I'd like us to build a battery-powered eight-rotor crop-spraying drone with a 30 L tank, so 30 kg of liquid. It goes in our farm-equipment catalogue for small spraying contractors, who work plots a tractor can't reach and mend their own kit from spares. They'd pay about €12,000, so parts and labour need to stay near €6,000. Plan on 200 a year. We have a mixed machine shop (routers, lathes, mills, saws, welding, printers) and the usual outside firms for castings, forgings, sheet metal, tube, plastics, rubber, circuit boards and coatings.

Ready to fly but with no liquid, it must stay under 50 kg so two people can lift it. Opened out it has to pass a 3.6 m field gate. Packed away it must stand on 1.1 x 1.1 m and go under a 2.3 m shed door, and one person should manage the packing without tools. It runs on the batteries our dealers already stock: 51.8 V, 22 Ah, 165 x 94 x 228 mm, 6 kg each with a keyed 250 A plug, swapped by hand at the field edge.

I want 10 minutes in the air starting with a full tank. Loaded hover should take no more than 10.7 kW, because of the chargers, and 3,250 rpm, because of the neighbours. Peak lift should be at least 1.5 times the full weight, and one stopped motor mustn't drop it. It should put out at least 8 L/min at 3 bar through ordinary 110 degree fan tips. The pilot needs a view ahead, and it needs radar at nose and tail. It lives outdoors in rain and its own spray, and gets hosed down.

## Design

**1. What each rotor has to lift**
My mass budget is 38.5 kg with batteries. Adding up the pieces gives more: rotors 4.4, arms 12.2, arm roots 3.5, skids 1.8, tank 2.8, hub and equipment 7.1, batteries 12, so 43.8 kg before leads and hoses. I size for this heavier figure, and bring in the leads and hoses, an estimated 2.5 kg, at the final check. With 30 kg of liquid that is 73.8 × 9.81 / 8 = 90 N a rotor in hover. I take 150 N a rotor as the peak, and it is the load case for the arms.

**2. Eight arms in one ring**
Four arms with stacked pairs of rotors would halve the folds. But the lower rotor works in the upper one's wash and needs more torque, larger propellers would need more still, and the motors have only 12 % to spare (decision 3). So each rotor gets its own arm, on a 1,200 mm radius. Neighbours stand 2 × 1,200 × sin 22.5° = 918 mm apart. The propellers sweep 794 mm, which leaves 124 mm between discs. The span over the tips is 3.19 m. A wider ring would still pass the gate, but would only lengthen the arms.

**3. Motor and propeller**
Hover needs about 3.3 N m at 3,250 rpm. The bought frameless motor gives 3.75 N m lasting and 5.5 N m peak. It drives the propeller directly, on two 6901 bearings. Ribs under the bell cap act as a fan and draw air past the motor controller and the windings.

The blades pivot on 8 mm shoulder screws, and spin straightens them. A strap ties the screws' upper ends, so they aren't loaded as cantilevers from the yoke.

If one motor stops, the three others of its spin can give 128, 106 and 128 N, and the four opposed ones 128, 128, 53 and 53 N. Lift, tilt and yaw then balance, below 150 N. At 128 N the torque is above the lasting value, so this is for landing only.

**4. Which way the arms fold**
- Downward fails: the rotor is 1,020 mm from the fold pin, and the pin is 600 mm above the floor.
- Sideways fails too: with the pin at 180 mm radius, a rotor never comes closer to the centre than 1,020 - 180 = 840 mm, outside the packed square.
- Upward, they stand round the hub like a closed umbrella. The packed size is 0.92 × 0.77 m, and 600 + 1,020 + 397 = 2,017 mm high with the propellers along the arms.

**5. Locking a fold that carries 153 N m**
Peak lift at the pin is 150 N × 1.02 m = 153 N m. A latch close to the pin would see a large force. I put a screwed sleeve over a half-round nose about 114 mm out, where the force is 150 × 1,020 / 114 = 1.34 kN. The sleeve frees the nose after seven turns by hand. A spring pawl in its ratchet teeth stops it backing off. Two rubber buffers hold the upright arm.

**6. Arm tubes and hub plates: where the price decides**
Carbon tube would be stiffer at equal mass, but costs several times more. I use 7075 aluminium, 35 mm with a 1.2 mm wall. At the knuckle's end the bending moment is 150 × 859 = 129,000 N mm. Over a section modulus of 1,041 mm³ that is 124 MPa, a quarter of the 503 MPa at which 7075-T6 yields.

The hub is two 4 mm phenolic laminate plates, 60 mm apart, also chosen for price. They insulate, which helps round a 200 A supply. Each arm root passes 153 N m to them as 2.4 kN in each plate. Two fitted 5 mm shoulders share it: 2,400 / (2 × 5 × 4) = 60 MPa bearing. Plain clearance screws would let the root shift first.

**7. Tank under the middle, batteries at the sides**
One tank on the centreline keeps the balance nearly unchanged as it empties; two side tanks would need to drain equally. It hangs on four rods from the arm roots. Mounting threads are blind, so none opens into the liquid.

One battery holds 1.14 kWh, and ten minutes at 10.7 kW takes 1.78 kWh, so there are two, 354 mm either side of centre. Each stands in a stirrup with a strap and lifts straight out.

**8. Spray**
Eight drops with two size 015 tips each give 16 × 0.6 = 9.6 L/min at 3 bar. One 5 L/min pump can't do that, so two pumps serve four drops each. Hoses run inside the arms and come out 151 mm before the motor.

**9. Wiring and water**
Loaded hover draws 10,700 / 51.8 = 207 A. Each battery has a keyed 250 A plug, which covers that, and the 217 A with leads and hoses, at nominal voltage. The current rises as the cells empty, so whether either connection can carry the whole hover alone has to be worked out at their lowest voltage. Every arm holds a power pair, a signal lead and an 8 mm hose, with slack at the fold.

The distribution board and flight controller sit in a round dry bay with grommets, a lid gasket and a membrane vent. Hoses and folds stay outside it, where the floor has drains. The modules there are sealed.

**Making**
- Routed, no tooling: phenolic plates, panels, deck and lid; HDPE lid ring.
- Extruded, then milled and bored: 6061 arm roots. One profile gives the channel.
- Turned: 6061 knuckles, sleeves, motor parts and drop stems; 303 stainless shafts and hinge pins; 7075 tank hangers.
- Milled 6061: propeller yokes, tube inserts and skid clamps.
- Sawn and drilled: 7075 arm tubes, ABS bay wall.
- Die-cast A380: motor mounts. At 1,600 a year they repay a tool, and need 1.5° draft outside and 2.5° in the cores.
- Moulded: PA6-GF30 blades, 1,600 of each hand a year; PP tank caps.
- Rotationally moulded HDPE: the tank, 4 mm wall, with necks and bosses welded on.
- Laser-cut, some bent: 5052 stirrups, pump plate and radar brackets; 6061 pivot straps, reamed afterwards; 301 spring-steel pawls.
- Bent 6061 tube, 22 × 2.5 mm: two skid halves, spliced inside the crossbars.
- Bought: motor kits, controllers, bearings, pumps, nozzles, fittings, electronics, batteries and fasteners.

**Assembly and service**
1. Bond each knuckle and insert to its tube, then ream the pin's eye through knuckle and tube together.
2. Screw arm roots, posts and stirrups to the lower plate; add manifolds, board, modules and bay wall.
3. Clamp on the skids and hang the complete tank.
4. Pin in the arms; add sleeves, pawls, panels, upper plate and buffers.
5. Fit the finished motor units, each held by two cross bolts, and plug their leads in at the board.
6. Close the lid; fit blades and batteries.

For service, a motor unit comes off as one piece. Its leads unplug under the lid, but they are sealed into their bay grommets, and that sealant has to be cut and renewed. Whether contractors manage this themselves from spares is to be tried.

**Check against the brief**
- Price: not costed. Aluminium tubes, phenolic plates and few tools serve it, but parts and labour must be added up against the €6,000 before release.
- 200 a year: not shown. The processes suit it, but the shop's hours for 1,600 each of arm roots, knuckles and sleeves have to be worked out.
- 30 L: to be tested by filling. 30 kg is carried in every load case.
- Under 50 kg: not settled. It comes to about 46 kg: 43.8 kg by the sum of pieces and an estimated 2.5 kg of leads and hoses. The longer blades and stronger motors called for below must fit into what is left. The overrun on my 38.5 kg budget costs flight time, so I'd weigh the first one early.
- 3.6 m gate: met, 3.19 m.
- Packed size: met, 0.92 × 0.77 m on 1.1 × 1.1 m, and 2.02 m high under 2.3 m.
- One person, no tools: no step needs a tool, but the effort is to be tested, and eight sleeves at seven turns each is slow.
- Dealers' batteries, hand swap: the batteries fit and lift out by hand, but a safe swap is missed. Their plugs are the only hard isolation, and hands reach them inside a ring of propellers that the first plug makes live. Before release it needs an arming lock, worked from outside that ring, that holds all eight motor controllers off until whoever swaps the batteries has stepped clear; how to keep it from ever cutting them in flight has to be worked out.
- 10 minutes: 78 % of the stored energy by calculation, or 82 % with leads and hoses; to be tested.
- 10.7 kW and 3,250 rpm: missed by a little by calculation, and to be tested. The 73.8 kg case uses up both limits, and leads and hoses add about 5 % to the power and 2 % to the speed. Hover then takes about 91 % of lasting torque, so hot days are the weak spot. Before release, longer blades must bring power and speed back under the limits, turned by a motor with more lasting torque; blade length and the motor's added mass and price have to be worked out together. The model still has the shorter blades and the weaker motor, and it lacks the arming lock.
- Lift, 1.5 times the weight: not shown. 1,200 / 724 = 1.66, or 1.60 with leads and hoses, but only if each rotor gives the 150 N I assumed. That takes 3.3 × 150 / 90 = 5.5 N m, all of the motor's peak torque, so the stronger motor must bring a reserve here too, and its thrust be measured.
- One motor stopped: balances on paper; to be tested on a tether.
- 8 L/min: 9.6 L/min nominal; to be tested, as the pumps have only 4 % in hand.
- View ahead, radar at both ends: met.
- Rain, spray, hosing: to be tested, above all the laminate's wet edges at the fitted shoulders.
- Other weak spots: I estimate that the skids yield at about 4.7 g with a full tank; what a hard landing puts on them has to be worked out before release. The blade necks need a fatigue test.

design.py (build123d, millimetres) builds the pieces and their assembly, and ends with product, the parts list, where each made piece names the folder of its shop programs. Its other words: bodies: what moves as one, the first standing still; joins: how the copies of a body hold; joints: a tree, each at 0 in the pose drawn; stops: copies that meet at the end of a range; cables: drawn only; order: each copy with the way it comes from, and how far; show: about six seconds of the product at work; carries: the load of its use; yearly: how many are made in a year; spec: the ratings, loads, sizes and flows of such a product; drives: what moves each axis; tools: tool points with their payload; balances: it walks, flies, swims or balances; tolerances: datums, sizes and fits that matter, by piece. Part 1 of 3:

FILE: design.py
"""Eight-rotor crop-spraying drone with a 30 L tank and arms that fold upward. The nose points to -y."""
import functools
import math

from build123d import *


# ---------------------------------------------------------------- layout
ARMS = 8
ARM_ANGLES = [360 / ARMS * (k + 0.5) for k in range(ARMS)]
SECTORS = [360 / ARMS * k for k in range(ARMS)]  # the bays between the arms
ROTOR_R = 1200
ARM_Z = 600
FOLD_R = 180  # the fold's pin
FOLD = 90  # the arms swing up like an umbrella
PARKED = [-12, 3, -5, -3, -1, -7, 3, -1]
CLEAR = {3: 3.4, 4: 4.5, 5: 5.5, 6: 6.6}  # clearance holes
PITCH = {3: 0.5, 4: 0.7, 5: 0.8, 6: 1}
LEAD_IN = 0.5

# ---------------------------------------------------------------- hub
PLATE_T = 3
HUB_T = 4
HUB_H = 60  # between the plates
FLOOR_Z, CEILING_Z = ARM_Z - HUB_H / 2, ARM_Z + HUB_H / 2
UNDER_Z, TOP_Z = FLOOR_Z - HUB_T, CEILING_Z + HUB_T
HUB_FLAT = 251
HUB_CORNER = 257
EAR_R, EAR_W = 280, 44  # the lower plate runs on under each root block
BAY_R, BAY_T = 120, 2.5  # the wall of the dry bay round board and flight controller
BAY_HOLE_Z, BAY_SPREAD, BAY_GROMMET_BORE = 619, 6, 10.5  # a sector's leads pass so many degrees to each side of its middle
OPENING_R = BAY_R + 1
LID_GASKET_W, LID_GASKET_T, LID_GASKET_SQUEEZE = 10, 3, 1
FLOOR_DRAIN_AT, FLOOR_DRAIN_D, BREATHER_AT = (232, 48), 6, (0, -60)
SLOT_W = 40.6
POST_R, POST_D = 138, 7
LID_R, LID_T, LID_WALL_H, LID_WALL_W = 150, 2, 12, 22
PANEL_R, PANEL_L = 242, 135
TAB_W, TAB_PITCH = 18, 70
HOSE_HOLE_R = 135  # where a hose rises into an open arm
HOSE_SLOT_R, HOSE_SLOT_W, HOSE_SLOT_RUN = 150, 14, 36  # the hose moves out along it as the arm folds
LEAD_HOLE_R, LEAD_HOLE_ANGLES = 180, (45, 315)
GROMMET_HOLE, LARGE_GROMMET_HOLE = 12, 20
BOARD_R, BOARD_T, BOARD_LIFT, BOARD_POST_R = 100, 2.4, 12, 55
ARM_PLUG_R, ARM_PLUG_PITCH, ARM_PLUG_H, PACK_LEAD_HOLE = 84, 7.2, 22, 7.5
SIGNAL_AT, PACK_PAD_AT, PUMP_PLUG_AT, LAMP_PLUG_AT, MODULE_PLUG_R, LOOM_Y = (84, 18), (66, 12), (12, 66), (24, -58), 70, -74  # on the board
DECK_LIFT, DECK_R = 26, 62
CONTROLLER = (72, 54, 16)
PAD_T = 3
MODULE_R, RADIO_R = 195, 218
BUS_PORTS, RADIO_PORTS = (-18, -7, 7, 18), (-11, 7, 18)
AERIAL_AT = (42, 198)
BEZEL_L, BEZEL_H, BEZEL_RIM, BEZEL_T = 114, 45, 7.5, 4.76
LAMP_X, LAMP_HOLE, CAMERA_HOLE = 35, 16, 18
STATUS_LAMP_Z = 8
MAST_Y, MAST_D, MAST_TOP = -220, 6, 757
MAST_FOOT_D, MAST_FOOT_RIM, MAST_FOOT_H, MAST_FOOT_THREAD, MAST_SOCKET = 24, 4, 30, 10, 12
MAST_HEAD_D, MAST_HEAD_H = 30, 17
MAST_LEAD_Y = -192

# ---------------------------------------------------------------- batteries
PACK_X, PACK_Z = 354, 476
PACK_L, PACK_W, PACK_H = 165, 94, 228
FRAME_END, FRAME_HALF = 462, 80
FRAME_POSTS = [(PACK_X, -65), (PACK_X, 65), (451, -68), (451, 0), (451, 68)]
STIRRUP_T, STIRRUP_W, STIRRUP_GAP, STIRRUP_EDGE, STIRRUP_BEND = 1.52, 40, PACK_W + 1.5, 77, 2
STRAP_Y, STRAP_W, STRAP_T, PACK_PAD_T = -27, 25, 1.5, 2
PACK_FOOT, PACK_HEAD, PACK_GUARD, PACK_RECESS = 24, 44, 14, 1.5  # its corner guards run from top to bottom, and slide in the frames
PACK_LEAD_D, PACK_LEAD_Y, PACK_LEAD_Z = 10, 26, 692  # 25 mm2, silicone
SOCKET_X, SOCKET_L, SOCKET_W, SOCKET_SCREW = 224, 36, 20, 24
SOCKET_H, SOCKET_DEPTH, SOCKET_WALL, CONTACT_D, CONTACT_Y = 20, 15, 1.5, 8, 8
PLUG_TOP = 680

# ---------------------------------------------------------------- fold, measured along the arm from its pin
BLOCK_BACK, BLOCK_FRONT, BLOCK_W = -15, 105, 60
CHANNEL_W, CHANNEL_STOCK = 40.2, 0.4  # milled and bored out of the extrusion, in line with the nose
NOSE_D, NOSE_L, NOSE_TOP, NOSE_CHAMFER = 47.9, 18, 8, 0.8
TAIL_ROOM = 18  # the floor is cut away for the knuckle's tail
BLOCK_WINDOWS = [(36, -1, 44, 44), (89, 0, 16, 38)]  # middle along and up, length, height
WINDOW_R = 6
BLOCK_INNER, BLOCK_OUTER, CATCHES = ([(x, y) for y in (-25.5, 25.5)] for x in (-5, 69, 11))  # screws in the cheeks
BLOCK_THREAD, BLOCK_FLOOR_THREAD = 9.5, 19
FITTED_D, FITTED_L, FITTED_SEAT, FITTED_THREAD = 5, 6, 2.6, 11  # the outer screws' shoulders locate the block in both plates and take the shear
CATCH_D, CATCH_H = 15, 10  # the upright knuckle squeezes past two buffers by 2 each, and stands behind them
HANGER_X, HANGER_SEAT_D, HANGER_SEAT_Z = 26, 11, -26.5  # a hanger's screw lies sunk in the floor
PIN_D, PIN_EYE, PIN_L, BUSH_D, BUSH_L, BUSH_PRESS = 8, 8.03, 58, 10, 6, 0.04
CLIP_GROOVE, CLIP_SLOT, CLIP_T, CLIP_ROOM, CLIP_SEAT = 7.6, 0.9, 0.8, 16, 26.5  # DIN 471, sunk in each cheek
CLIP_AT = CLIP_SEAT + 0.2 + CLIP_SLOT / 2
TAIL = 12
KNUCKLE_D, KNUCKLE_BORE, KNUCKLE_END, COLLAR_AT = 40, 35.32, 161, 124  # its bore is a 1 25/64 inch drill's
TUBE_START, MOUTH_R = -9, 2  # the tube stops on a shoulder, whose round mouth guards the leads
WAIST_D, WAIST = 37.6, (48, 100)
LOCK_RING, RING_AT, RING_GROOVE = (44.5, 2), 127, (44.7, 2.65)  # an O-ring brakes the sleeve
LOCK_AT, LOCK_RELIEF = 134, (44, 4)
LOCK_D, LOCK_PITCH = 48, 3  # M48 x 3
LOCK_TURNS, LOCK_OFF_TURNS = 7, 12  # until the sleeve frees the nose, and until it leaves its thread
SLEEVE_D, SLEEVE_L, SLEEVE_BORE, SLEEVE_PLAIN = 55, 58, 48.1, 26
SLEEVE_KNURL = (28, 54)
RATCHET_TEETH, RATCHET_R, RATCHET_L, RATCHET_CORNER = 12, 25.8, 7.5, 1.2  # round the sleeve's mouth
PAWL_T, PAWL_BEND, PAWL_LIFT = 0.46, 2, 6  # a leaf on the block's cheek
PAWL_SCREWS, PAWL_THREAD, PAWL_EDGE = [(93, -24.5), (101, -24.5)], 6, 4  # along the arm, and up
PAWL_LEAF, PAWL_KNEE, PAWL_SLOPE = (106, 118), -19, 14  # from and to along the arm, the height at which it bends in, and its angle
PAWL_FINGER_W, PAWL_FINGER_L, PAWL_LEAD_IN = 6, 18.2, (1.5, 3)  # the sleeve's chamfer runs under the cut corner
PAWL_TAB_W, PAWL_TAB_AT, PAWL_TAB_ANGLE, PAWL_TAB_L = 4.5, 9.5, 45, 10  # bent out again, so far up the leaf
TUBE_D, TUBE_WALL = 35, 1.2
HOSE_EXIT, HOSE_EXIT_D = -151, LARGE_GROMMET_HOLE  # from the motor's axis

# ---------------------------------------------------------------- motor mount, from the motor's axis on the arm's
DRAFT, CORE_DRAFT = 1.5, 2.5
CUP_D, CUP_TOP, CUP_BOTTOM, CUP_WALL, DECK_T = 92, 7, -17, 3, 3
CLAMP_D, CLAMP_BORE, CLAMP_MOUTH, TUBE_END, CLAMP_END = 41, 35.2, -102, -57, -54
TUBE_END_GAP = 1  # the cross bolts place the mount, not the sawn end
NECK_W, TUNNEL_W, TUNNEL_TOP, TUNNEL_BOTTOM = 29, 22, 3.5, -13
CROSS_BOLTS, CROSS_BOSS_D, CROSS_BOSS_Y = (-93, -83), 9, 25
SLIT_W, SLIT_END = 2.5, -70
INSERT_AT, INSERT_L, INSERT_H, INSERT_GLUE = sum(CROSS_BOLTS) / 2, 20, 8, 0.15  # in the tube, round the cross bolts
ARM_LAMP_X, ARM_LAMP_D, ARM_LAMP_Z, ARM_LAMP_HOLE, ARM_LAMP_DEPTH = -55, 20, -22, 10, 13
COVER_D, COVER_T, COVER_SCREW_R, COVER_THREAD = 88, 3.5, 38.5, 6
COVER_BOSS_D, COVER_BOSS_Z, STEM_SEAT = 38, -37, 17
STEM_SCREW_Z, STEM_SCREW_Y, STEM_SCREW_ROOM = -26.5, 17, 8.5  # a screw from the side holds and clocks the stem
INLET_D, INLETS = 8, [(x, y) for x in (-12, 0, 12) for y in (-30, 30)]  # cooling air enters beside the controller
DRAIN_X, DRAIN_D = -32, 3.4
PHASE_X, PHASE_HOLE = 33, 8
ESC = (58, 40, 13)
ESC_X = 8

# ---------------------------------------------------------------- motor
PILOT_D, PILOT_H = 30, 2
BASE_FOOT_D, STACK_Z, STACK_H, BASE_TOP, BASE_BORE = 56, 13, 25, 35, 21
STATOR_D, STATOR_BORE, TEETH, MAGNETS = 81, 50, 36, 40
MOTOR_SCREW_R, MOTOR_THREAD = 19.5, 9
VENT_D, VENT_R, VENT_SPREAD = 7, 20, 15  # air ways through deck and base
FAN_WAYS, FAN_W, FAN_FROM, FAN_TOP = 12, 11.1, 25, 44.4  # channels under the bell cap throw the air out at its seam
BEARING_BORE, BEARING_D, BEARING_W = 12, 24, 6  # 6901
RETAINING_WASHER_T = 2  # DIN 7349; it spans from the screw's head to the inner ring
BEARING_SEAT, LOW_BEARING_Z = BEARING_D - 0.015, 8  # for bearings with C3 play; tight to 70 C, and retaining compound holds the rings beyond that
SHAFT_D = BEARING_BORE - 0.02  # g7: the inner rings slide on, and are clamped
SHAFT_COLLAR_D, FLANGE_D, FLANGE_Z, SHAFT_TOP, SHAFT_THREAD = 15, 33, 36.5, 50, 12
CAN_D, CAN_BORE, CAN_BOTTOM, CAN_TOP = 88, 85.2, 8.5, 42
CAP_UNDER, BELL_TOP, CAP_SPIGOT_Z, CAP_SPIGOT_BORE = 42.5, 46, 38.5, 82
BOND = 0.04  # play for retaining compound

# ---------------------------------------------------------------- propeller
PROP_SCREW_R = 12.5
PIVOT_R, YOKE_W, YOKE_T, YOKE_PAD_H, YOKE_GAP, YOKE_FILLET = 32, 26, 5, 16.5, 38, 1.5
PIVOT_D, PIVOT_L, PIVOT_THREAD, PIVOT_SEAT = 8, 20, 6, 3.4  # ISO 7379; its shoulder stands in the yoke
PIVOT_EYE, PIVOT_POSITION = PIVOT_D + 0.03, 0.05  # in yoke and strap alike, so that the strap shares the blades' pull
BLADE_WASHER_D, BLADE_WASHER_T = 26, 1.6
PROP_STRAP_W, PROP_STRAP_T = 28, 3.42
ROOT_D, ROOT_T = 28, 8
EYE_D, CORE_D, CORE_DEPTH = 18, 21, 1.6  # the eye bears the whole pull of the spin
BLADE_Z = BELL_TOP + YOKE_PAD_H + BLADE_WASHER_T + ROOT_T / 2
PROP_STRAP_Z = BLADE_Z + ROOT_T / 2 + BLADE_WASHER_T
SPRING_ROOM = BELL_TOP + YOKE_PAD_H - PIVOT_SEAT + PIVOT_L - PROP_STRAP_Z - PROP_STRAP_T  # 2 under the screw's head, for disc springs that are 2.7 high when free and 1.2 when flat
BLADE_SWING = (130, 140)  # back until the blade meets the yoke, forward until it meets the strap
# along the blade from its pivot, leading edge, trailing edge, pitch angle, thickness, rise
BLADE = [(3, 13, -13, 0, 5.2, 0), (16, 14, -14.5, 0, 5.2, 0), (26, 14.5, -16.5, 6, 5.1, 0), (42, 15, -27, 17, 5, 0.8), (62, 17, -40, 21, 4.7, 1.7),
         (88, 19, -46, 19, 4.5, 3), (104, 19, -46, 17.5, 4.4, 3.2), (122, 19, -45, 16, 4.3, 3.5), (170, 18, -39, 13, 4, 4.2), (230, 15, -31, 10.5, 3.3, 4.9), (290, 11, -23, 9, 2.6, 5.3),
         (335, 8, -18, 8, 2, 5.6), (355, 4, -14, 7.5, 1.6, 5.8), (365, -1, -10, 7.3, 1.3, 6)]  # the rise lets the spin take back the lift's bending: the neck bears 30 MPa in hover, 45 at full thrust
TRAILING_T, GATE_AT = 0.9, -13.6

# ---------------------------------------------------------------- nozzle drop
BOOT_D, BOOT_END_D, BOOT_Z, STEM_D, STEM_Z, STEM_BORE = 22, 20, -82, 16, -126, 11
STEM_BORE_TOP, STEM_PIN_Z = -36, -117
NOZZLE_SOCKET_D, NOZZLE_SOCKET_H = 21, 14
STEM_SLOT_W, STEM_SLOT = 7, (-86, -107)
VALVE_Z, SWIVEL_Z, FORK_Z, FORK_ANGLE, FORK_L = -145, -166, -188, 40, 25
NOZZLE_CAP_L, ORIFICE = 22, 0.75
COLLET_Z, HOSE_SEAT_Z = STEM_Z + 12, STEM_Z - 3  # the nozzle's push-in inlet stands in the stem's bore
COUPLING_AT, COUPLING_SLOPE, COUPLING_L = (-64, -64), 20, 36

# ---------------------------------------------------------------- skids
SKID_D, SKID_WALL, SKID_BEND = 22, 2.5, 55
CROSSBAR_Y, CROSSBAR_Z, CROSSBAR_X = 232, 552, 168
SKID_X, SKID_Y, KNEE_Z = 290, 350, 312
ARCH_FOOT, ARCH_TOP, ARCH_RISE = 185, 72, 58
SPLICE_D, SPLICE_BORE, SPLICE_L, SPLICE_SCREW = 16.7, 10, 120, 45
SADDLE_W, SADDLE_L, SADDLE_SCREW, SADDLE_GAP = 12, 46, 17, 1
SADDLE_X = (CROSSBAR_Y + SADDLE_SCREW) * math.tan(math.radians(ARM_ANGLES[0]))  # the outer screw lies under an arm's axis

# ---------------------------------------------------------------- tank
TANK_WALL, TANK_ROUND, TANK_COVE, TRAY_ROUND = 4, 10, 4, 6
TANK_BOTTOM, WAIST_Z, BAND_Z, TANK_TOP, HUMP_TOP = 198, 350, 390, 450, 505
TANK_SIDE = [(226, WAIST_Z), (217, TANK_TOP)]
TANK_END = [(285, WAIST_Z), (285, BAND_Z), (225, TANK_TOP)]
TANK_CORNER = [(282, WAIST_Z), (250, TANK_TOP)]
BOWL_ARC = [(62, TANK_BOTTOM), (148, 256), (184, 380)]
BOWL_CORNER = [(225, 190), (262, BAND_Z)]
SUMP_Y, SUMP_END, TANK_SLOPE = 110, 268, 40  # the bowl's ends and the filler's face have one slope
HUMP_SIDE = [(100, 370), (92, HUMP_TOP)]
TRAY = [(112, 440), (132, 480)], [(-300, 440), (-40, 440), (-20, 480), (-300, 480)]  # seen from the front, and from the side
GUTTER = [(15, 385), (22, 470)], [(-320, 402), (-70, 420), (-55, 470), (-320, 470)]
FILLER_ROOT, FILLER_FOOT, FILLER_AT = (240, 400), (350, 420), 70  # the hump reaches out over the tail, so that the cap is clear of crossbar and hub
TANK_HOLE = 84
TANK_NECK_D, TANK_THREAD, TANK_PITCH, TANK_NECK_H, TANK_NECK_FOOT = 104, 100, 3, 46, 19  # M100 x 3
TANK_RELIEF, NECK_SHOULDER = (95.5, 5), 5
BEAD_D, BEAD_H = 88, 1  # a narrow land, so that a hand's torque squeezes the gasket
GASKET_D, GASKET_BORE, GASKET_T, GASKET_SQUEEZE = 100.6, 82, 3, 0.5  # tight in the cap, behind its thread
TANK_CAP_D, TANK_CAP_H, TANK_CAP_WALL, TANK_CAP_RIBS = 114, 30, 3, 12
PORT_D, PORT_PITCH, PORT_H = 16.66, 1.337, 8  # G3/8
ELBOW_H = 14
BOSS_H, BOSS_L, BOSS_THREAD = 3, 13, 12
SMALL_BOSS, LARGE_BOSS = (5, 12, 20), (6, 16, 34)  # thread, hole in the wall, flange
HANGER_D, HANGER_STUD, HANGER_THREAD, HANGER_WASHER_T = 10, 12, 14, 1.6
HANGER_HEAD = [(HANGER_D, 24), (15, 8), (24, 3), (24, 0)]  # diameter, and depth under the plate: the flange takes side loads
HANGER_FLATS, HANGER_FLATS_H = 8, 8
HANGER_RELIEF = (4.6, 2)
RADAR_SCREW_X, RADAR_SCREW_Z, RADAR_Z, RADAR_Y = 50, 375, 361, -318
BRACKET_T, BRACKET_W, BRACKET_BEND, BRACKET_TOP, BRACKET_NOTCH, BRACKET_NOTCH_AT = 1.9, 130, 2, 383, 86, 10
SPARE_NUTS = (40, 55)  # across, and up the front slope
SIDE_NUTS = (85, 0.65)  # fore and aft, and the share of the way up the bowl's side
PUMP_AT, PUMP_X = 120, 42  # up the rear slope
PUMP_PLATE, PUMP_PLATE_SCREWS, PUMP_FEET = (204, 84, 4.76), (92, 30), [(x, y) for x in (-32, 32) for y in (-5, 30)]
PUMP_AXIS_H = 31
LEVEL_AT, LEVEL_HOLE, LEVEL_SCREW, LEVEL_FLANGE = (50, 90), 25, 30, 4
MANIFOLD_Y, MANIFOLD_SCREW, MANIFOLD_PORTS, MANIFOLD_DROP = 11, 20, (-27, -9, 9, 27), 30
UNIT_THREAD = 9  # in manifolds and flow meter
METER_Y, METER_SCREW = 166, 18

UP = (Align.CENTER, Align.CENTER, Align.MIN)
DOWN = (Align.CENTER, Align.CENTER, Align.MAX)
ALONG = Rot(0, 90, 0)  # lays a piece's z along x
FLIP = Rot(180, 0, 0)


def polar(radius, angle, across=0):
    a = math.radians(angle)
    return (radius * math.cos(a) - across * math.sin(a), radius * math.sin(a) + across * math.cos(a))


def quad(x, y):
    return [(x, y), (-x, y), (-x, -y), (x, -y)]


def ring_of(radius, count, start=0):
    return [polar(radius, start + 360 / count * k) for k in range(count)]


def circles(builder, radius=None):
    found = builder.edges().filter_by(GeomType.CIRCLE)
    return (found.filter_by(lambda e: abs(e.radius - radius) < 0.005) if radius else found).sort_by(Axis.Z)


def disc(d, z0, z1):
    """A cylinder on the z axis between two heights."""
    return Solid.make_cylinder(d / 2, z1 - z0, Plane.XY.offset(z0))


def rod(d, start, way, length):
    return Solid.make_cylinder(d / 2, length, Plane(start, z_dir=way))


def under_arms(points):
    return [polar(FOLD_R + x, a, y) for a in ARM_ANGLES for x, y in points]


INNER_HOLES, OUTER_HOLES, CATCH_HOLES = under_arms(BLOCK_INNER), under_arms(BLOCK_OUTER), under_arms(CATCHES)
HANGERS = quad(*polar(FOLD_R + HANGER_X, ARM_ANGLES[0]))  # close to the tank's side walls
LID_POSTS = ring_of(POST_R, 2 * ARMS, ARM_ANGLES[0] / 2)
BAY_HOLES = [*ARM_ANGLES, *[a + side * BAY_SPREAD for a in (0, 45, 135, 180, 270) for side in (1, -1)], 90 - BAY_SPREAD, 225 - BAY_SPREAD, 315 + BAY_SPREAD]
PACK_POSTS = [(side * x, y) for side in (1, -1) for x, y in FRAME_POSTS]
BOARD_POSTS = ring_of(BOARD_POST_R, 4, 45)
SADDLE_HOLES = [(x, y + step) for x, y in quad(SADDLE_X, CROSSBAR_Y) for step in (-SADDLE_SCREW, SADDLE_SCREW)]
SOCKET_HOLES = quad(SOCKET_X, SOCKET_SCREW)
MANIFOLD_HOLES = quad(MANIFOLD_SCREW, MANIFOLD_Y)
METER_HOLES = [(-METER_SCREW, METER_Y), (METER_SCREW, METER_Y)]
AERIALS = quad(*AERIAL_AT)[:2]
PROP_SCREWS = ring_of(PROP_SCREW_R, 4, 45)
MOTOR_SCREWS = ring_of(MOTOR_SCREW_R, 4, 45)
MOTOR_VENTS = [*ring_of(VENT_R, 4, VENT_SPREAD), *ring_of(VENT_R, 4, -VENT_SPREAD)]
COVER_SCREWS = ring_of(COVER_SCREW_R, 4, 45)
# A root block takes the screws of a left or a right skid saddle in its floor.
SADDLE_OUTER, SADDLE_INNER = (polar(CROSSBAR_Y + step, ARM_ANGLES[0], -SADDLE_X) for step in (SADDLE_SCREW, -SADDLE_SCREW))
BLOCK_FLOOR_HOLES = [(SADDLE_OUTER[0] - FOLD_R, 0), *[(SADDLE_INNER[0] - FOLD_R, side * SADDLE_INNER[1]) for side in (1, -1)]]


# ================================================================ hub
def hub_outline(corner, width):
    """The octagon with a battery frame on each side, and the slots for the panels' tabs."""
    with BuildSketch() as outline:
        RegularPolygon(HUB_FLAT, ARMS, major_radius=False, rotation=ARM_ANGLES[0])
        RegularPolygon(HUB_CORNER, ARMS, major_radius=False, mode=Mode.INTERSECT)
        if corner > HUB_CORNER:
            with PolarLocations(corner - 20, ARMS, ARM_ANGLES[0]):
                Rectangle(40, width)
        half = [(HUB_FLAT - 10, 66), (300, FRAME_HALF), (FRAME_END, FRAME_HALF)]
        with PolarLocations(0, 2):
            Polygon(*[(x, -y) for x, y in half], *half[::-1], align=None)
        fillet(outline.vertices().filter_by(lambda v: abs(v.X) > 290), 10)
        fillet(outline.vertices().filter_by(lambda v: abs(v.X) < 290), 3.5)
        with Locations((PACK_X, 0), (-PACK_X, 0)):
            RectangleRounded(PACK_L + 2 * STRAP_T + 1.5, STIRRUP_GAP, 4, mode=Mode.SUBTRACT)
        with PolarLocations(PANEL_R + PLATE_T / 2, ARMS):
            with Locations((0, -TAB_PITCH / 2), (0, TAB_PITCH / 2)):
                SlotCenterToCenter(TAB_W, PLATE_T + 0.3, rotation=90, mode=Mode.SUBTRACT)
        with Locations(*LID_POSTS, *PACK_POSTS):
            Circle(CLEAR[4] / 2, mode=Mode.SUBTRACT)
        with Locations(*OUTER_HOLES):
            Circle((FITTED_D + 0.1) / 2, mode=Mode.SUBTRACT)
    return outline.sketch


def make_lower_plate():
    with BuildPart() as plate:
        with BuildSketch():
            add(hub_outline(EAR_R, EAR_W))
            with PolarLocations(HOSE_SLOT_R, ARMS, ARM_ANGLES[0]):
                SlotCenterToCenter(HOSE_SLOT_RUN, HOSE_SLOT_W, mode=Mode.SUBTRACT)
        extrude(amount=HUB_T)
        with Locations(*HANGERS):
            Hole(CLEAR[6] / 2)
        with Locations(*SADDLE_HOLES):
            Hole(CLEAR[5] / 2)
        with Locations(*[polar(FLOOR_DRAIN_AT[0], a, FLOOR_DRAIN_AT[1]) for a in SECTORS]):
            Hole(FLOOR_DRAIN_D / 2)
        with Locations(*INNER_HOLES, *MANIFOLD_HOLES, *METER_HOLES, BREATHER_AT):
            Hole(CLEAR[4] / 2)
        with Locations(*BOARD_POSTS):
            Hole(CLEAR[3] / 2)
        with Locations(*AERIALS):
            Hole(3.25)  # SMA bulkhead socket
        with Locations(*[polar(LEAD_HOLE_R, a) for a in LEAD_HOLE_ANGLES]):
            Hole(LARGE_GROMMET_HOLE / 2)
    return plate.part


def make_upper_plate():
    with BuildPart() as plate:
        with BuildSketch():
            add(hub_outline(HUB_CORNER, 0))
            Circle(OPENING_R, mode=Mode.SUBTRACT)
            with PolarLocations(FOLD_R - KNUCKLE_D / 2 + 65, ARMS, ARM_ANGLES[0]):  # the arm swings up through this slot, and stops at its end
                SlotOverall(130, SLOT_W, mode=Mode.SUBTRACT)
            with Locations((SOCKET_X, 0), (-SOCKET_X, 0)):
                RectangleRounded(SOCKET_W + 0.6, SOCKET_L + 0.6, 3.5, mode=Mode.SUBTRACT)
        extrude(amount=HUB_T)
        with Locations(*SOCKET_HOLES):
            Hole(CLEAR[3] / 2)
        with Locations(*CATCH_HOLES, (0, MAST_Y)):
            Hole(CLEAR[4] / 2)
        with Locations((0, MAST_LEAD_Y)):
            Hole(GROMMET_HOLE / 2)
    return plate.part


def make_lid():
    with BuildPart() as lid:
        Cylinder(LID_R, LID_T, align=UP)
        with Locations(*LID_POSTS):
            Hole(CLEAR[4] / 2)
    return lid.part


def make_lid_wall():
    with BuildPart() as wall:
        Cylinder(LID_R - 2, LID_WALL_H, align=UP)
        Hole(LID_R - LID_WALL_W + 2)
        with Locations(*LID_POSTS):
            Hole(CLEAR[4] / 2)
    return wall.part


BAY_H = HUB_H + HUB_T + LID_WALL_H - LID_GASKET_T + LID_GASKET_SQUEEZE
LID_GASKET_D = 2 * BAY_R - BAY_T + LID_GASKET_W


def make_bay_wall():
    """Bedded in polyurethane sealant on the lower plate; it rises through the upper one to the lid's gasket. Hoses, folds and drains lie outside it."""
    with BuildPart() as wall:
        Cylinder(BAY_R, BAY_H, align=UP)
        Hole(BAY_R - BAY_T)
        add([rod(LARGE_GROMMET_HOLE, (*polar(BAY_R - 10, a), BAY_HOLE_Z - FLOOR_Z), (*polar(1, a), 0), 20) for a in BAY_HOLES], mode=Mode.SUBTRACT)
    return wall.part


def make_lid_gasket():
    with BuildPart() as gasket:  # closed-cell EPDM, self-adhesive
        Cylinder(LID_GASKET_D / 2, LID_GASKET_T, align=UP)
        Hole(LID_GASKET_D / 2 - LID_GASKET_W)
    return gasket.part


def panel_outline():
    """A wall between two root blocks; its tabs stand in both plates."""
    with BuildSketch() as outline:
        RectangleRounded(PANEL_L, HUB_H - 0.2, 1)
        with Locations((-TAB_PITCH / 2, 0), (TAB_PITCH / 2, 0)):
            Rectangle(TAB_W - 0.2, HUB_H + 2 * HUB_T - 0.4)
        roots = outline.vertices().filter_by(lambda v: abs(v.X) < PANEL_L / 2 - 5 and abs(v.Y) < HUB_H / 2)
        with Locations(*[(v.X + math.copysign(1.65, abs(v.X) - TAB_PITCH / 2) * math.copysign(1, v.X), v.Y) for v in roots]):
            Circle(1.65, mode=Mode.SUBTRACT)  # cutter reliefs
    return outline.sketch


def make_side_panel():
    with BuildPart() as panel:
        extrude(panel_outline(), PLATE_T)
    return panel.part


BEZEL_SCREWS = [(side * (BEZEL_L - BEZEL_RIM) / 2, 0) for side in (1, -1)]


def make_camera_panel():
    with BuildPart() as panel:
        extrude(panel_outline(), PLATE_T)
        Hole(CAMERA_HOLE / 2 + 0.1)
        with Locations((LAMP_X, 0), (-LAMP_X, 0)):
            Hole(LAMP_HOLE / 2 + 0.1)
        with Locations(*BEZEL_SCREWS):
            Hole(CLEAR[3] / 2)
    return panel.part


def make_lamp_panel():
    with BuildPart() as panel:
        extrude(panel_outline(), PLATE_T)
        with Locations((0, STATUS_LAMP_Z)):
            Hole(LAMP_HOLE / 2 + 0.1)
    return panel.part


def make_bezel():
    with BuildPart() as bezel:
        with BuildSketch():
            SlotOverall(BEZEL_L, BEZEL_H)
            SlotOverall(BEZEL_L - 2 * BEZEL_RIM, BEZEL_H - 2 * BEZEL_RIM, mode=Mode.SUBTRACT)
        extrude(amount=BEZEL_T)
        with Locations(*BEZEL_SCREWS):
            Hole(3 / 2)  # M3
    return bezel.part


def make_deck():
    with BuildPart() as deck:  # carries the flight controller
        with BuildSketch():
            RectangleRounded(1.5 * DECK_R, 1.5 * DECK_R, 8)
        extrude(amount=PLATE_T)
        with Locations(*BOARD_POSTS):
            Hole(CLEAR[3] / 2)
    return deck.part


def make_board():
    with BuildPart() as board:
        with BuildSketch():
            RegularPolygon(BOARD_R, ARMS, major_radius=False)
        extrude(amount=BOARD_T)
        with Locations(*BOARD_POSTS):
            Hole(3.2 / 2)
        with Locations(*[polar(ARM_PLUG_R, a, side * ARM_PLUG_PITCH / 2) for a in ARM_ANGLES for side in (1, -1)]):
            Hole(4.5 / 2)  # XT60
        with Locations(*quad(*PACK_PAD_AT)):
            Hole(PACK_LEAD_HOLE / 2)
    return board.part


def make_mast_foot():
    with BuildPart() as foot:
        with BuildSketch(Plane.XZ):
            Polygon((0, 0), (MAST_FOOT_D / 2, 0), (MAST_FOOT_D / 2, MAST_FOOT_RIM), (6.5, MAST_FOOT_RIM + 2), (5, MAST_FOOT_H), (0, MAST_FOOT_H), align=None)
        revolve(axis=Axis.Z)
        add(disc(MAST_D + 0.1, MAST_FOOT_H - MAST_SOCKET, MAST_FOOT_H), mode=Mode.SUBTRACT)
        add(disc(4, 0, MAST_FOOT_THREAD), mode=Mode.SUBTRACT)  # M4
    return foot.part


def make_mast_head():
    with BuildPart() as head:
        with BuildSketch(Plane.XZ):
            Polygon((0, 0), (4.5, 0), (5.5, MAST_HEAD_H - 6), (MAST_HEAD_D / 2, MAST_HEAD_H - 2), (MAST_HEAD_D / 2, MAST_HEAD_H), (0, MAST_HEAD_H), align=None)
        revolve(axis=Axis.Z)
        add(disc(MAST_D + 0.1, 0, MAST_SOCKET), mode=Mode.SUBTRACT)
    return head.part


MAST_L = MAST_TOP - MAST_HEAD_H - TOP_Z - MAST_FOOT_H + 2 * MAST_SOCKET


def make_mast():
    with BuildPart() as mast:
        Cylinder(MAST_D / 2, MAST_L, align=UP)
    return mast.part


STIRRUP_DROP = UNDER_Z - PACK_Z + PACK_PAD_T


def make_stirrup():
    """The pack stands in this; its flanges lie under the lower plate, on z = 0."""
    t, half = STIRRUP_T, STIRRUP_GAP / 2
    side = [(half, -STIRRUP_DROP), (half, 0), (STIRRUP_EDGE, 0), (STIRRUP_EDGE, -t), (half + t, -t), (half + t, -STIRRUP_DROP - t)]
    with BuildPart() as stirrup:
        with BuildSketch(Plane.YZ) as section:
            Polygon(*[(-y, z) for y, z in side], *side[::-1], align=None)
            for (y, z), radius in ((side[0], STIRRUP_BEND), (side[4], STIRRUP_BEND), (side[1], STIRRUP_BEND + t), (side[5], STIRRUP_BEND + t)):
                fillet(section.vertices().filter_by(lambda v: math.hypot(abs(v.X) - y, v.Y - z) < 0.01), radius)
        extrude(amount=STIRRUP_W / 2, both=True)
        fillet(stirrup.edges().filter_by(Axis.Z).filter_by(lambda e: abs(e.center().Y) > STIRRUP_EDGE - 0.1), 4)
        with Locations(*[(0, y) for _, y in FRAME_POSTS[:2]]):
            Hole(CLEAR[4] / 2, 5)
    return stirrup.part


# ================================================================ fold
def channel_section(width=CHANNEL_W):
    """The U of a root block; it is extruded with a narrower channel."""
    with BuildSketch() as section:
        Rectangle(BLOCK_W, HUB_H)
        with Locations((0, HUB_H / 2)):
            SlotCenterToCenter(HUB_H, width, rotation=90, mode=Mode.SUBTRACT)
        fillet(section.vertices().filter_by(lambda v: abs(v.Y) > 1), 1)
    return section.sketch


def make_root_block():
    with BuildPart() as block:
        extrude(Plane.YZ.offset(BLOCK_BACK) * channel_section(), BLOCK_FRONT + NOSE_L - BLOCK_BACK, dir=(1, 0, 0))
        with BuildSketch(Plane.YZ.offset(BLOCK_FRONT)):  # the nose that the sleeve slides over
            Rectangle(2 * BLOCK_W, 2 * HUB_H)
            Circle(NOSE_D / 2, mode=Mode.SUBTRACT)
            with Locations((0, NOSE_TOP)):
                Rectangle(2 * BLOCK_W, HUB_H / 2, align=(Align.CENTER, Align.MIN))
        extrude(amount=NOSE_L, mode=Mode.SUBTRACT)
        chamfer(circles(block, NOSE_D / 2).sort_by(Axis.X).filter_by(lambda e: e.center().X > BLOCK_FRONT + 1), NOSE_CHAMFER)
        with BuildSketch(Plane.XZ):
            for x, z, length, height in BLOCK_WINDOWS:
                with Locations((x, z)):
                    RectangleRounded(length, height, WINDOW_R)
        extrude(amount=BLOCK_W, both=True, mode=Mode.SUBTRACT)
        with BuildSketch():
            with Locations((TAIL_ROOM - 30, 0)):
                RectangleRounded(60, CHANNEL_W, WINDOW_R)
        extrude(amount=-HUB_H, mode=Mode.SUBTRACT)
        add(rod(BUSH_D, (0, -BLOCK_W, 0), (0, 1, 0), 2 * BLOCK_W), mode=Mode.SUBTRACT)
        add([rod(CLIP_ROOM, (0, side * CLIP_SEAT, 0), (0, side, 0), BLOCK_W) for side in (1, -1)], mode=Mode.SUBTRACT)
        chamfer(circles(block, BUSH_D / 2).filter_by(lambda e: abs(e.center().Y) > CLIP_SEAT - 1), LEAD_IN)
        for way, inner in ((1, CATCHES), (-1, BLOCK_INNER)):
            for d, depth, places in ((4, BLOCK_THREAD, inner), (4, FITTED_THREAD, BLOCK_OUTER), (FITTED_D, FITTED_SEAT, BLOCK_OUTER)):  # M4, and the shoulders' seats
                add([rod(d, (x, y, way * HUB_H / 2), (0, 0, -way), depth) for x, y in places], mode=Mode.SUBTRACT)
        add([rod(3, (x, -BLOCK_W / 2, z), (0, 1, 0), PAWL_THREAD) for x, z in PAWL_SCREWS], mode=Mode.SUBTRACT)  # M3
        add([rod(d, (HANGER_X, 0, z), (0, 0, 1), -z) for d, z in ((HANGER_SEAT_D, HANGER_SEAT_Z), (CLEAR[6], -HUB_H / 2))], mode=Mode.SUBTRACT)
        add([rod(5, (x, y, -HUB_H / 2), (0, 0, 1), BLOCK_FLOOR_THREAD) for x, y in BLOCK_FLOOR_HOLES], mode=Mode.SUBTRACT)  # M5
    return block.part


def groove(d, width, middle):
    """What a turned groove takes away, down to the diameter d."""
    return disc(2 * d, middle - width / 2, middle + width / 2).cut(disc(d, middle - width, middle + width))


def make_hinge_pin():
    with BuildPart() as pin:
        Cylinder(PIN_D / 2, PIN_L)
        chamfer(circles(pin), LEAD_IN)
        add([groove(CLIP_GROOVE, CLIP_SLOT, side * CLIP_AT) for side in (1, -1)], mode=Mode.SUBTRACT)
    return pin.part


def make_knuckle():
    """Bonded over the tube's root in a jig; the pin's eye is reamed through both when the glue has cured. z runs along the arm from the pin."""
    with BuildPart() as knuckle:
        add(disc(KNUCKLE_D, -TAIL, COLLAR_AT))
        add([disc(NOSE_D, COLLAR_AT, LOCK_AT), disc(LOCK_D, LOCK_AT, KNUCKLE_END)])
        chamfer(circles(knuckle, LOCK_D / 2)[-1], 2)
        chamfer([circles(knuckle, d / 2)[0] for d in (KNUCKLE_D, NOSE_D)], 0.5)
        add([groove(*RING_GROOVE, RING_AT), groove(*LOCK_RELIEF, LOCK_AT - LOCK_RELIEF[1] / 2)], mode=Mode.SUBTRACT)
        add(groove(WAIST_D, WAIST[1] - WAIST[0], sum(WAIST) / 2), mode=Mode.SUBTRACT)
        Hole(TUBE_D / 2 - TUBE_WALL)
        add(disc(KNUCKLE_BORE, TUBE_START, KNUCKLE_END), mode=Mode.SUBTRACT)
        chamfer(circles(knuckle, KNUCKLE_BORE / 2)[-1], 0.5)
        fillet(circles(knuckle, TUBE_D / 2 - TUBE_WALL)[0], MOUTH_R)
        add(rod(PIN_EYE, (0, -KNUCKLE_D, 0), (0, 1, 0), 2 * KNUCKLE_D), mode=Mode.SUBTRACT)
    return knuckle.part


def sleeve_blank():
    with BuildPart() as sleeve:
        Cylinder(SLEEVE_D / 2, SLEEVE_L, align=UP)
        fillet(circles(sleeve)[-1], 2)
        chamfer(circles(sleeve)[0], SLEEVE_D / 2 - RATCHET_R + 0.1)  # lifts the pawl on to the teeth
        Hole(LOCK_D / 2)
        add(disc(SLEEVE_BORE, 0, SLEEVE_PLAIN), mode=Mode.SUBTRACT)
        chamfer(circles(sleeve, SLEEVE_BORE / 2)[0], 0.6)
    return sleeve.part


def make_lock_sleeve():
    """Knurled for the hand. Over its last two turns it clicks under the pawl."""
    with BuildPart() as sleeve:
        add(sleeve_blank())
        with BuildSketch():
            with PolarLocations(RATCHET_R, RATCHET_TEETH):
                RectangleRounded(6, 12, RATCHET_CORNER, align=(Align.MIN, Align.MIN))
        extrude(amount=RATCHET_L, mode=Mode.SUBTRACT)
    return sleeve.part


def pawl_head():
    """The pawl as far as its knee."""
    (leaf_from, leaf_to), (first, middle) = PAWL_LEAF, PAWL_SCREWS[0]
    back, foot, top = first - PAWL_EDGE, middle - PAWL_EDGE, middle + PAWL_EDGE
    with BuildSketch() as head:
        Polygon((back, foot), (leaf_to, foot), (leaf_to, PAWL_KNEE), (leaf_from, PAWL_KNEE), (leaf_from, top), (back, top), align=None)
        fillet(head.vertices().filter_by(lambda v: v.Y < top + 0.01), 1.4)
        with Locations(*PAWL_SCREWS):
            Circle(CLEAR[3] / 2, mode=Mode.SUBTRACT)
    return head.sketch


def pawl_leaf(tab_end):
    """The pawl from its knee on, flat: it forks into finger and tab."""
    (leaf_from, leaf_to), (cut_w, cut_l) = PAWL_LEAF, PAWL_LEAD_IN
    finger_to, tab_from, crotch = leaf_from + PAWL_FINGER_W, leaf_to - PAWL_TAB_W, PAWL_TAB_AT - 1
    with BuildSketch() as leaf:
        Polygon((leaf_from, 0), (leaf_to, 0), (leaf_to, tab_end), (tab_from, tab_end), (tab_from, crotch), (finger_to, crotch), (finger_to, PAWL_FINGER_L - cut_l),
                (finger_to - cut_w, PAWL_FINGER_L), (leaf_from, PAWL_FINGER_L), align=None)
        fillet(leaf.vertices().filter_by(lambda v: abs(v.Y - crotch) < 0.01), 0.7)
    return leaf.sketch


def pawl_section(x0, x1, y):
    return Face(Wire.make_polygon([(x0, y, 0), (x1, y, 0), (x1, y, PAWL_T), (x0, y, PAWL_T)]))


def make_lock_pawl():
    """It lies on the block's cheek, z = 0. Its finger runs straight from the knee to the sleeve's teeth, and holds them as a strut; its tab is bent out to the thumb."""
    knee, tab_bend = Axis((0, PAWL_KNEE, -PAWL_BEND), (-1, 0, 0)), Axis((0, PAWL_TAB_AT, PAWL_T + PAWL_BEND), (1, 0, 0))
    with BuildPart() as leaf:
        extrude(pawl_leaf(PAWL_TAB_AT), PAWL_T, dir=(0, 0, 1))
        tab = pawl_section(PAWL_LEAF[1] - PAWL_TAB_W, PAWL_LEAF[1], PAWL_TAB_AT)
        revolve(tab, tab_bend, PAWL_TAB_ANGLE)
        extrude(tab.rotate(tab_bend, PAWL_TAB_ANGLE), PAWL_TAB_L, dir=(0, *polar(1, PAWL_TAB_ANGLE)))
    with BuildPart() as pawl:
        extrude(pawl_head(), PAWL_T, dir=(0, 0, 1))
        revolve(pawl_section(*PAWL_LEAF, PAWL_KNEE), knee, PAWL_SLOPE)
        add((Pos(0, PAWL_KNEE) * leaf.part).rotate(knee, PAWL_SLOPE))
    return pawl.part


MOTOR_AT = ROTOR_R - FOLD_R  # from the fold's pin


def make_arm_tube():
    """z runs along the arm from the pin, and +x is its underside."""
    with BuildPart() as tube:
        add(disc(TUBE_D, TUBE_START, MOTOR_AT + TUBE_END - TUBE_END_GAP))
        Hole(TUBE_D / 2 - TUBE_WALL)
        add(rod(PIN_EYE, (0, -TUBE_D, 0), (0, 1, 0), 2 * TUBE_D), mode=Mode.SUBTRACT)
        add([rod(CLEAR[4], (0, -TUBE_D, MOTOR_AT + x), (0, 1, 0), 2 * TUBE_D) for x in CROSS_BOLTS], mode=Mode.SUBTRACT)
        add(rod(HOSE_EXIT_D, (0, 0, MOTOR_AT + HOSE_EXIT), (1, 0, 0), TUBE_D), mode=Mode.SUBTRACT)
    return tube.part


def make_tube_insert():
    """Bonded across the tube's bore, so that the cross bolts clamp the mount on the tube and don't flatten it. It lies like the tube; the leads pass over and under it."""
    with BuildPart() as insert:
        with BuildSketch():
            Circle(TUBE_D / 2 - TUBE_WALL - INSERT_GLUE)
            Rectangle(INSERT_H, TUBE_D, mode=Mode.INTERSECT)
        extrude(amount=INSERT_L / 2, both=True)
        add([rod(CLEAR[4], (0, -TUBE_D, x - INSERT_AT), (0, 1, 0), 2 * TUBE_D) for x in CROSS_BOLTS], mode=Mode.SUBTRACT)
    return insert.part


# ================================================================ motor mount and motor
def cross_boss(reach):
    with BuildPart() as boss:
        with BuildSketch(Plane.XZ):
            with Locations((sum(CROSS_BOLTS) / 2, 0)):
                SlotCenterToCenter(CROSS_BOLTS[1] - CROSS_BOLTS[0], CROSS_BOSS_D)
        extrude(amount=reach, both=True)
    return boss.part


@functools.cache
def mount_outside():
    with BuildPart() as outside:
        with BuildSketch(mode=Mode.PRIVATE) as plan:
            Circle(CUP_D / 2)
            with Locations((CLAMP_END - 1, 0)):
                Rectangle(20, NECK_W, align=(Align.MIN, Align.CENTER))
            fillet(plan.vertices().filter_by(lambda v: CLAMP_END < v.X < 0), 4)
        extrude(plan.sketch, CUP_TOP, taper=DRAFT)
        extrude(plan.sketch, CUP_BOTTOM, taper=DRAFT)
        with BuildSketch():
            Polygon((CLAMP_MOUTH, 0), (CLAMP_END + 2, 0), (CLAMP_END - 0.5, CLAMP_D / 2), (CLAMP_MOUTH, CLAMP_D / 2), align=None)
        revolve(axis=Axis.X)
        add(cross_boss(CROSS_BOSS_Y))
        with BuildSketch(Plane.XY.offset(TUNNEL_BOTTOM)):
            with Locations((ARM_LAMP_X, 0)):
                Circle(ARM_LAMP_D / 2 + 0.3)
        extrude(amount=ARM_LAMP_Z - TUNNEL_BOTTOM, taper=DRAFT)
    return outside.part


@functools.cache
def mount_room():
    """The controller's room, open below, with four bosses for the cover's screws."""
    with BuildPart() as room:
        with BuildSketch(Plane.XY.offset(CUP_BOTTOM)) as plan:
            Circle(CUP_D / 2 - CUP_WALL)
            with PolarLocations(COVER_SCREW_R + 5, 4, 45):
                SlotCenterToCenter(10, 7, mode=Mode.SUBTRACT)
            fillet(plan.vertices().filter_by(lambda v: abs(math.hypot(v.X, v.Y) - CUP_D / 2 + CUP_WALL) < 0.01 and abs(v.Y) > 1), 2)
        extrude(amount=CUP_TOP - DECK_T - CUP_BOTTOM, taper=CORE_DRAFT)
        fillet(room.edges().group_by(Axis.Z)[-1], 0.8)
    return room.part


def mount_tunnel():
    """The leads' way from the tube to the controller."""
    with BuildPart() as tunnel:
        with BuildSketch(Plane.YZ.offset(TUBE_END)):
            with Locations((0, (TUNNEL_TOP + TUNNEL_BOTTOM) / 2)):
                RectangleRounded(TUNNEL_W, TUNNEL_TOP - TUNNEL_BOTTOM, 3)
        extrude(amount=19, taper=CORE_DRAFT)
    return tunnel.part

def make_motor_mount():
    with BuildPart() as mount:
        add(mount_outside())
        add([mount_room(), mount_tunnel()], mode=Mode.SUBTRACT)
        add(rod(CLAMP_BORE, (TUBE_END, 0, 0), (-1, 0, 0), 60), mode=Mode.SUBTRACT)
        chamfer(circles(mount, CLAMP_BORE / 2).group_by(Axis.X)[0], LEAD_IN)
        with BuildSketch():
            with Locations((SLIT_END - 25, 0)):
                SlotOverall(50, SLIT_W)
        extrude(amount=-CLAMP_D, mode=Mode.SUBTRACT)
        for x in CROSS_BOLTS:
            add([rod(CLEAR[4], (x, 0, 0), (0, -1, 0), CLAMP_D), rod(4, (x, 0, 0), (0, 1, 0), CLAMP_D)], mode=Mode.SUBTRACT)  # M4 on the far side
        add(rod(ARM_LAMP_HOLE, (ARM_LAMP_X, 0, ARM_LAMP_Z), (0, 0, 1), ARM_LAMP_DEPTH), mode=Mode.SUBTRACT)
        add([rod(3, (x, y, CUP_BOTTOM), (0, 0, 1), COVER_THREAD) for x, y in COVER_SCREWS], mode=Mode.SUBTRACT)  # M3
        with BuildSketch():
            Circle(PILOT_D / 2)
            with Locations(*MOTOR_SCREWS):
                Circle(CLEAR[4] / 2)
            with Locations((PHASE_X, 0)):
                Circle(PHASE_HOLE / 2)
            with Locations(*MOTOR_VENTS):
                Circle(VENT_D / 2)
        extrude(amount=CUP_TOP, mode=Mode.SUBTRACT)
    return mount.part


def make_mount_cover():
    """Closes the mount, cools the controller and carries the drop stem."""
    with BuildPart() as cover:
        add(disc(COVER_D, CUP_BOTTOM - COVER_T, CUP_BOTTOM))
        chamfer(circles(cover)[0], 1.5)
        add(disc(COVER_BOSS_D, COVER_BOSS_Z, CUP_BOTTOM - COVER_T))
        chamfer(circles(cover)[0], 6)
        add(disc(BOOT_D + 0.1, COVER_BOSS_Z, COVER_BOSS_Z + STEM_SEAT), mode=Mode.SUBTRACT)
        chamfer(circles(cover, (BOOT_D + 0.1) / 2)[0], LEAD_IN)
        add([rod(d, (0, y, STEM_SCREW_Z), (0, 1, 0), COVER_BOSS_D) for d, y in ((CLEAR[4], 0), (STEM_SCREW_ROOM, STEM_SCREW_Y))], mode=Mode.SUBTRACT)
        with Locations((0, 0, CUP_BOTTOM)):
            with Locations(*INLETS):
                Hole(INLET_D / 2)
            with Locations(*COVER_SCREWS):
                Hole(CLEAR[3] / 2)
            with Locations((DRAIN_X, 0)):
                Hole(DRAIN_D / 2)
    return cover.part


def make_motor_base():
    with BuildPart() as base:
        add([disc(PILOT_D - 0.05, CUP_TOP - PILOT_H, CUP_TOP), disc(BASE_FOOT_D, CUP_TOP, STACK_Z), disc(STATOR_BORE - BOND, STACK_Z, BASE_TOP)])
        chamfer([circles(base)[0], circles(base)[-1]], 0.5)
        add(disc(BASE_BORE, 0, BASE_TOP), mode=Mode.SUBTRACT)
        add([disc(BEARING_SEAT, 0, LOW_BEARING_Z + BEARING_W), disc(BEARING_SEAT, BASE_TOP - BEARING_W, BASE_TOP)], mode=Mode.SUBTRACT)
        seats = circles(base, BEARING_SEAT / 2)
        chamfer([seats[0], seats[-1]], 0.4)
        add([rod(4, (x, y, CUP_TOP), (0, 0, 1), MOTOR_THREAD) for x, y in MOTOR_SCREWS], mode=Mode.SUBTRACT)  # M4
        add([rod(VENT_D, (x, y, 0), (0, 0, 1), BASE_TOP) for x, y in MOTOR_VENTS], mode=Mode.SUBTRACT)
    return base.part


SHAFT_END = LOW_BEARING_Z + 0.5  # short of the lower ring, so that the retaining screw clamps rings and spacer against the collar
SPACER_BORE, SPACER_L = BEARING_BORE + 0.1, BASE_TOP - LOW_BEARING_Z - 2 * BEARING_W


def make_bearing_spacer():
    """As long as the base's shoulder, so that the retaining screw's force passes the balls by."""
    with BuildPart() as spacer:
        Cylinder(SHAFT_COLLAR_D / 2, SPACER_L, align=UP)
        Hole(SPACER_BORE / 2)
    return spacer.part


def make_rotor_shaft():
    with BuildPart() as shaft:
        add([disc(SHAFT_D, SHAFT_END, BASE_TOP), disc(SHAFT_COLLAR_D, BASE_TOP, FLANGE_Z), disc(FLANGE_D, FLANGE_Z, CAP_UNDER), disc(BEARING_BORE - 0.04, CAP_UNDER, SHAFT_TOP)])
        chamfer([circles(shaft)[0], circles(shaft)[-1]], 0.5)
        add(disc(5, 0, SHAFT_END + SHAFT_THREAD), mode=Mode.SUBTRACT)  # M5
        add([rod(4, (x, y, FLANGE_Z), (0, 0, 1), 10) for x, y in PROP_SCREWS], mode=Mode.SUBTRACT)  # M4
    return shaft.part


def bell_blank():
    with BuildPart() as cap:
        add([disc(CAN_BORE - BOND, CAP_SPIGOT_Z, CAN_TOP), disc(CAN_D, CAN_TOP, BELL_TOP)])
        chamfer(circles(cap)[-1], 1.5)
        chamfer(circles(cap)[0], 0.4)
        add([disc(CAP_SPIGOT_BORE, 0, CAP_UNDER), disc(BEARING_BORE, 0, BELL_TOP)], mode=Mode.SUBTRACT)
        chamfer(circles(cap, BEARING_BORE / 2)[0], 0.4)
        add([rod(CLEAR[4], (x, y, 0), (0, 0, 1), BELL_TOP) for x, y in PROP_SCREWS], mode=Mode.SUBTRACT)
    return cap.part


def make_bell_cap():
    """The ribs between its channels are a radial fan: it draws air past the controller and through the base, and under the can and through the stator's slots."""
    with BuildPart() as cap:
        add(bell_blank())
        with BuildSketch():
            with PolarLocations(FAN_FROM + CAN_D / 8, FAN_WAYS):
                SlotCenterToCenter(CAN_D / 4, FAN_W)
        extrude(amount=FAN_TOP, mode=Mode.SUBTRACT)
    return cap.part


# ================================================================ propeller
PIVOTS = [(PIVOT_R, 0), (-PIVOT_R, 0)]


def make_yoke():
    with BuildPart() as yoke:
        with BuildSketch():
            SlotCenterToCenter(2 * PIVOT_R, YOKE_W)
        extrude(amount=YOKE_PAD_H)
        with Locations((0, 0, YOKE_T)):
            Box(YOKE_GAP, 2 * YOKE_W, YOKE_PAD_H, align=UP, mode=Mode.SUBTRACT)
        fillet(yoke.edges().filter_by(Axis.Y).group_by(Axis.Z)[0], YOKE_FILLET)
        Hole(BEARING_BORE / 2)
        chamfer(circles(yoke, BEARING_BORE / 2)[0], LEAD_IN)
        with Locations(*PROP_SCREWS):
            Hole(CLEAR[4] / 2)
        with Locations(*[(x, y, YOKE_PAD_H) for x, y in PIVOTS]):
            CounterBoreHole(PIVOT_THREAD / 2, PIVOT_EYE / 2, PIVOT_SEAT)  # M6
    return yoke.part


def make_prop_strap():
    with BuildPart() as strap:
        with BuildSketch():
            SlotCenterToCenter(2 * PIVOT_R, PROP_STRAP_W)
            SlotOverall(YOKE_GAP, 10, mode=Mode.SUBTRACT)
        extrude(amount=PROP_STRAP_T)
        with Locations(*PIVOTS):
            Hole(PIVOT_EYE / 2)
    return strap.part


def aerofoil_point(row, u, side):
    """At the share u of the chord: the upper skin (1), the lower (-1) or the middle (0)."""
    x, lead, trail, pitch, thick, rise = row
    y, camber = lead - u * (lead - trail), 0.03 * (lead - trail) * min(pitch / 5, 1)
    half = (thick - TRAILING_T / 3) * 1.3 * math.sqrt(u) * (1 - u) + TRAILING_T / 2 * u
    return Vector(x, y, rise + y * math.tan(math.radians(pitch)) + 4 * camber * u * (1 - u) + side * half)


def aerofoil(row):
    """A cambered section across the blade, with a round nose and a blunt trailing edge."""
    steps = (0.02, 0.08, 0.2, 0.35, 0.55, 0.78, 1)
    points = [*(aerofoil_point(row, u, 1) for u in steps[::-1]), aerofoil_point(row, 0, 0), *(aerofoil_point(row, u, -1) for u in steps)]
    marks = [*(-math.sqrt(u) for u in steps[::-1]), 0, *(math.sqrt(u) for u in steps)]
    return Wire([Edge.make_spline(points, parameters=marks), Edge.make_line(points[-1], points[0])])


@functools.cache
def make_blade_ccw():
    """It lies along +x from its pivot, with the leading edge toward +y. Its edges run out of the root without a notch."""
    with BuildPart() as blade:
        with BuildSketch():
            Circle(ROOT_D / 2)
            split(bisect_by=Plane.YZ.offset(GATE_AT))  # a flat for the gate
        extrude(amount=ROOT_T / 2, both=True, taper=1.5)
        add(Solid.make_loft([aerofoil(row) for row in BLADE]))
        Hole((PIVOT_D + 0.2) / 2)
        for side in (1, -1):  # the root is cored to an even wall
            with BuildSketch(Plane.XY.offset(side * ROOT_T / 2)):
                Circle(CORE_D / 2)
                Circle(EYE_D / 2, mode=Mode.SUBTRACT)
            extrude(amount=-side * CORE_DEPTH, taper=3, mode=Mode.SUBTRACT)
    return blade.part


def make_blade_cw():
    with BuildPart() as blade:
        add(mirror(make_blade_ccw(), Plane.XZ, mode=Mode.PRIVATE))
    return blade.part


STEM_TOP = COVER_BOSS_Z + STEM_SEAT


def make_drop_stem():
    with BuildPart() as stem:
        with BuildSketch(Plane.XZ):
            Polygon((0, STEM_Z), (STEM_D / 2, STEM_Z), (STEM_D / 2, BOOT_Z), (BOOT_END_D / 2, BOOT_Z), (BOOT_D / 2, COVER_BOSS_Z - 3), (BOOT_D / 2, STEM_TOP), (0, STEM_TOP), align=None)
        revolve(axis=Axis.Z)
        chamfer([circles(stem)[0], circles(stem)[-1]], 0.5)
        add(disc(STEM_BORE, STEM_Z, STEM_BORE_TOP), mode=Mode.SUBTRACT)  # the hose's way
        add(rod(4, (0, -BOOT_D, STEM_SCREW_Z), (0, 1, 0), 2 * BOOT_D), mode=Mode.SUBTRACT)  # M4
        add(rod(3, (0, 0, STEM_PIN_Z), (1, 0, 0), STEM_D), mode=Mode.SUBTRACT)  # M3
        with BuildSketch(Plane.YZ):
            with Locations((0, sum(STEM_SLOT) / 2)):
                SlotOverall(STEM_SLOT[0] - STEM_SLOT[1], STEM_SLOT_W, rotation=90)
        extrude(amount=-STEM_D, mode=Mode.SUBTRACT)
    return stem.part


# ================================================================ skids
SKID_HALF = [(0.25, CROSSBAR_Y, CROSSBAR_Z), (CROSSBAR_X, CROSSBAR_Y, CROSSBAR_Z), (SKID_X, SKID_Y, KNEE_Z), (SKID_X, SKID_Y, SKID_D / 2),
             (SKID_X, ARCH_FOOT, SKID_D / 2), (SKID_X, ARCH_TOP, SKID_D / 2 + ARCH_RISE)]
SKID_CORNERS = [*[(x, -y, z) for x, y, z in SKID_HALF], *SKID_HALF[::-1]]


def rounded_path(corners, radius):
    """For each corner of a bent run: where its bend starts, its middle and its end."""
    corners, bends = [Vector(c) for c in corners], []
    for before, corner, after in zip(corners, corners[1:], corners[2:]):
        into, out = (corner - before).normalized(), (after - corner).normalized()
        half = math.radians(into.get_angle(out)) / 2
        tangent = radius * math.tan(half)
        bends.append((corner - into * tangent, corner + (out - into).normalized() * radius * (1 / math.cos(half) - 1), corner + out * tangent))
    return bends


def make_skid():
    """Half of the landing gear: from the middle of the front crossbar, round one runner, to the middle of the rear one."""
    with BuildPart() as skid:
        with BuildLine() as path:
            here = Vector(SKID_CORNERS[0])
            for start, middle, end in rounded_path(SKID_CORNERS, SKID_BEND):
                Line(here, start)
                ThreePointArc(start, middle, end)
                here = end
            Line(here, SKID_CORNERS[-1])
        with BuildSketch(Plane(SKID_CORNERS[0], z_dir=(1, 0, 0))):
            Circle(SKID_D / 2)
            Circle(SKID_D / 2 - SKID_WALL, mode=Mode.SUBTRACT)
        sweep(path=path.wire())
        add([rod(CLEAR[4], (SPLICE_SCREW, side * CROSSBAR_Y, CROSSBAR_Z), (0, -side, 0), SKID_D) for side in (1, -1)], mode=Mode.SUBTRACT)
    return skid.part


def make_splice():
    with BuildPart() as splice:  # joins the skids' halves inside each crossbar
        Cylinder(SPLICE_D / 2, SPLICE_L)
        chamfer(circles(splice), 0.8)
        Hole(SPLICE_BORE / 2)
        add([rod(4, (0, 0, side * SPLICE_SCREW), (0, -1, 0), SPLICE_D) for side in (1, -1)], mode=Mode.SUBTRACT)  # M4
    return splice.part


SADDLE_H = UNDER_Z - CROSSBAR_Z
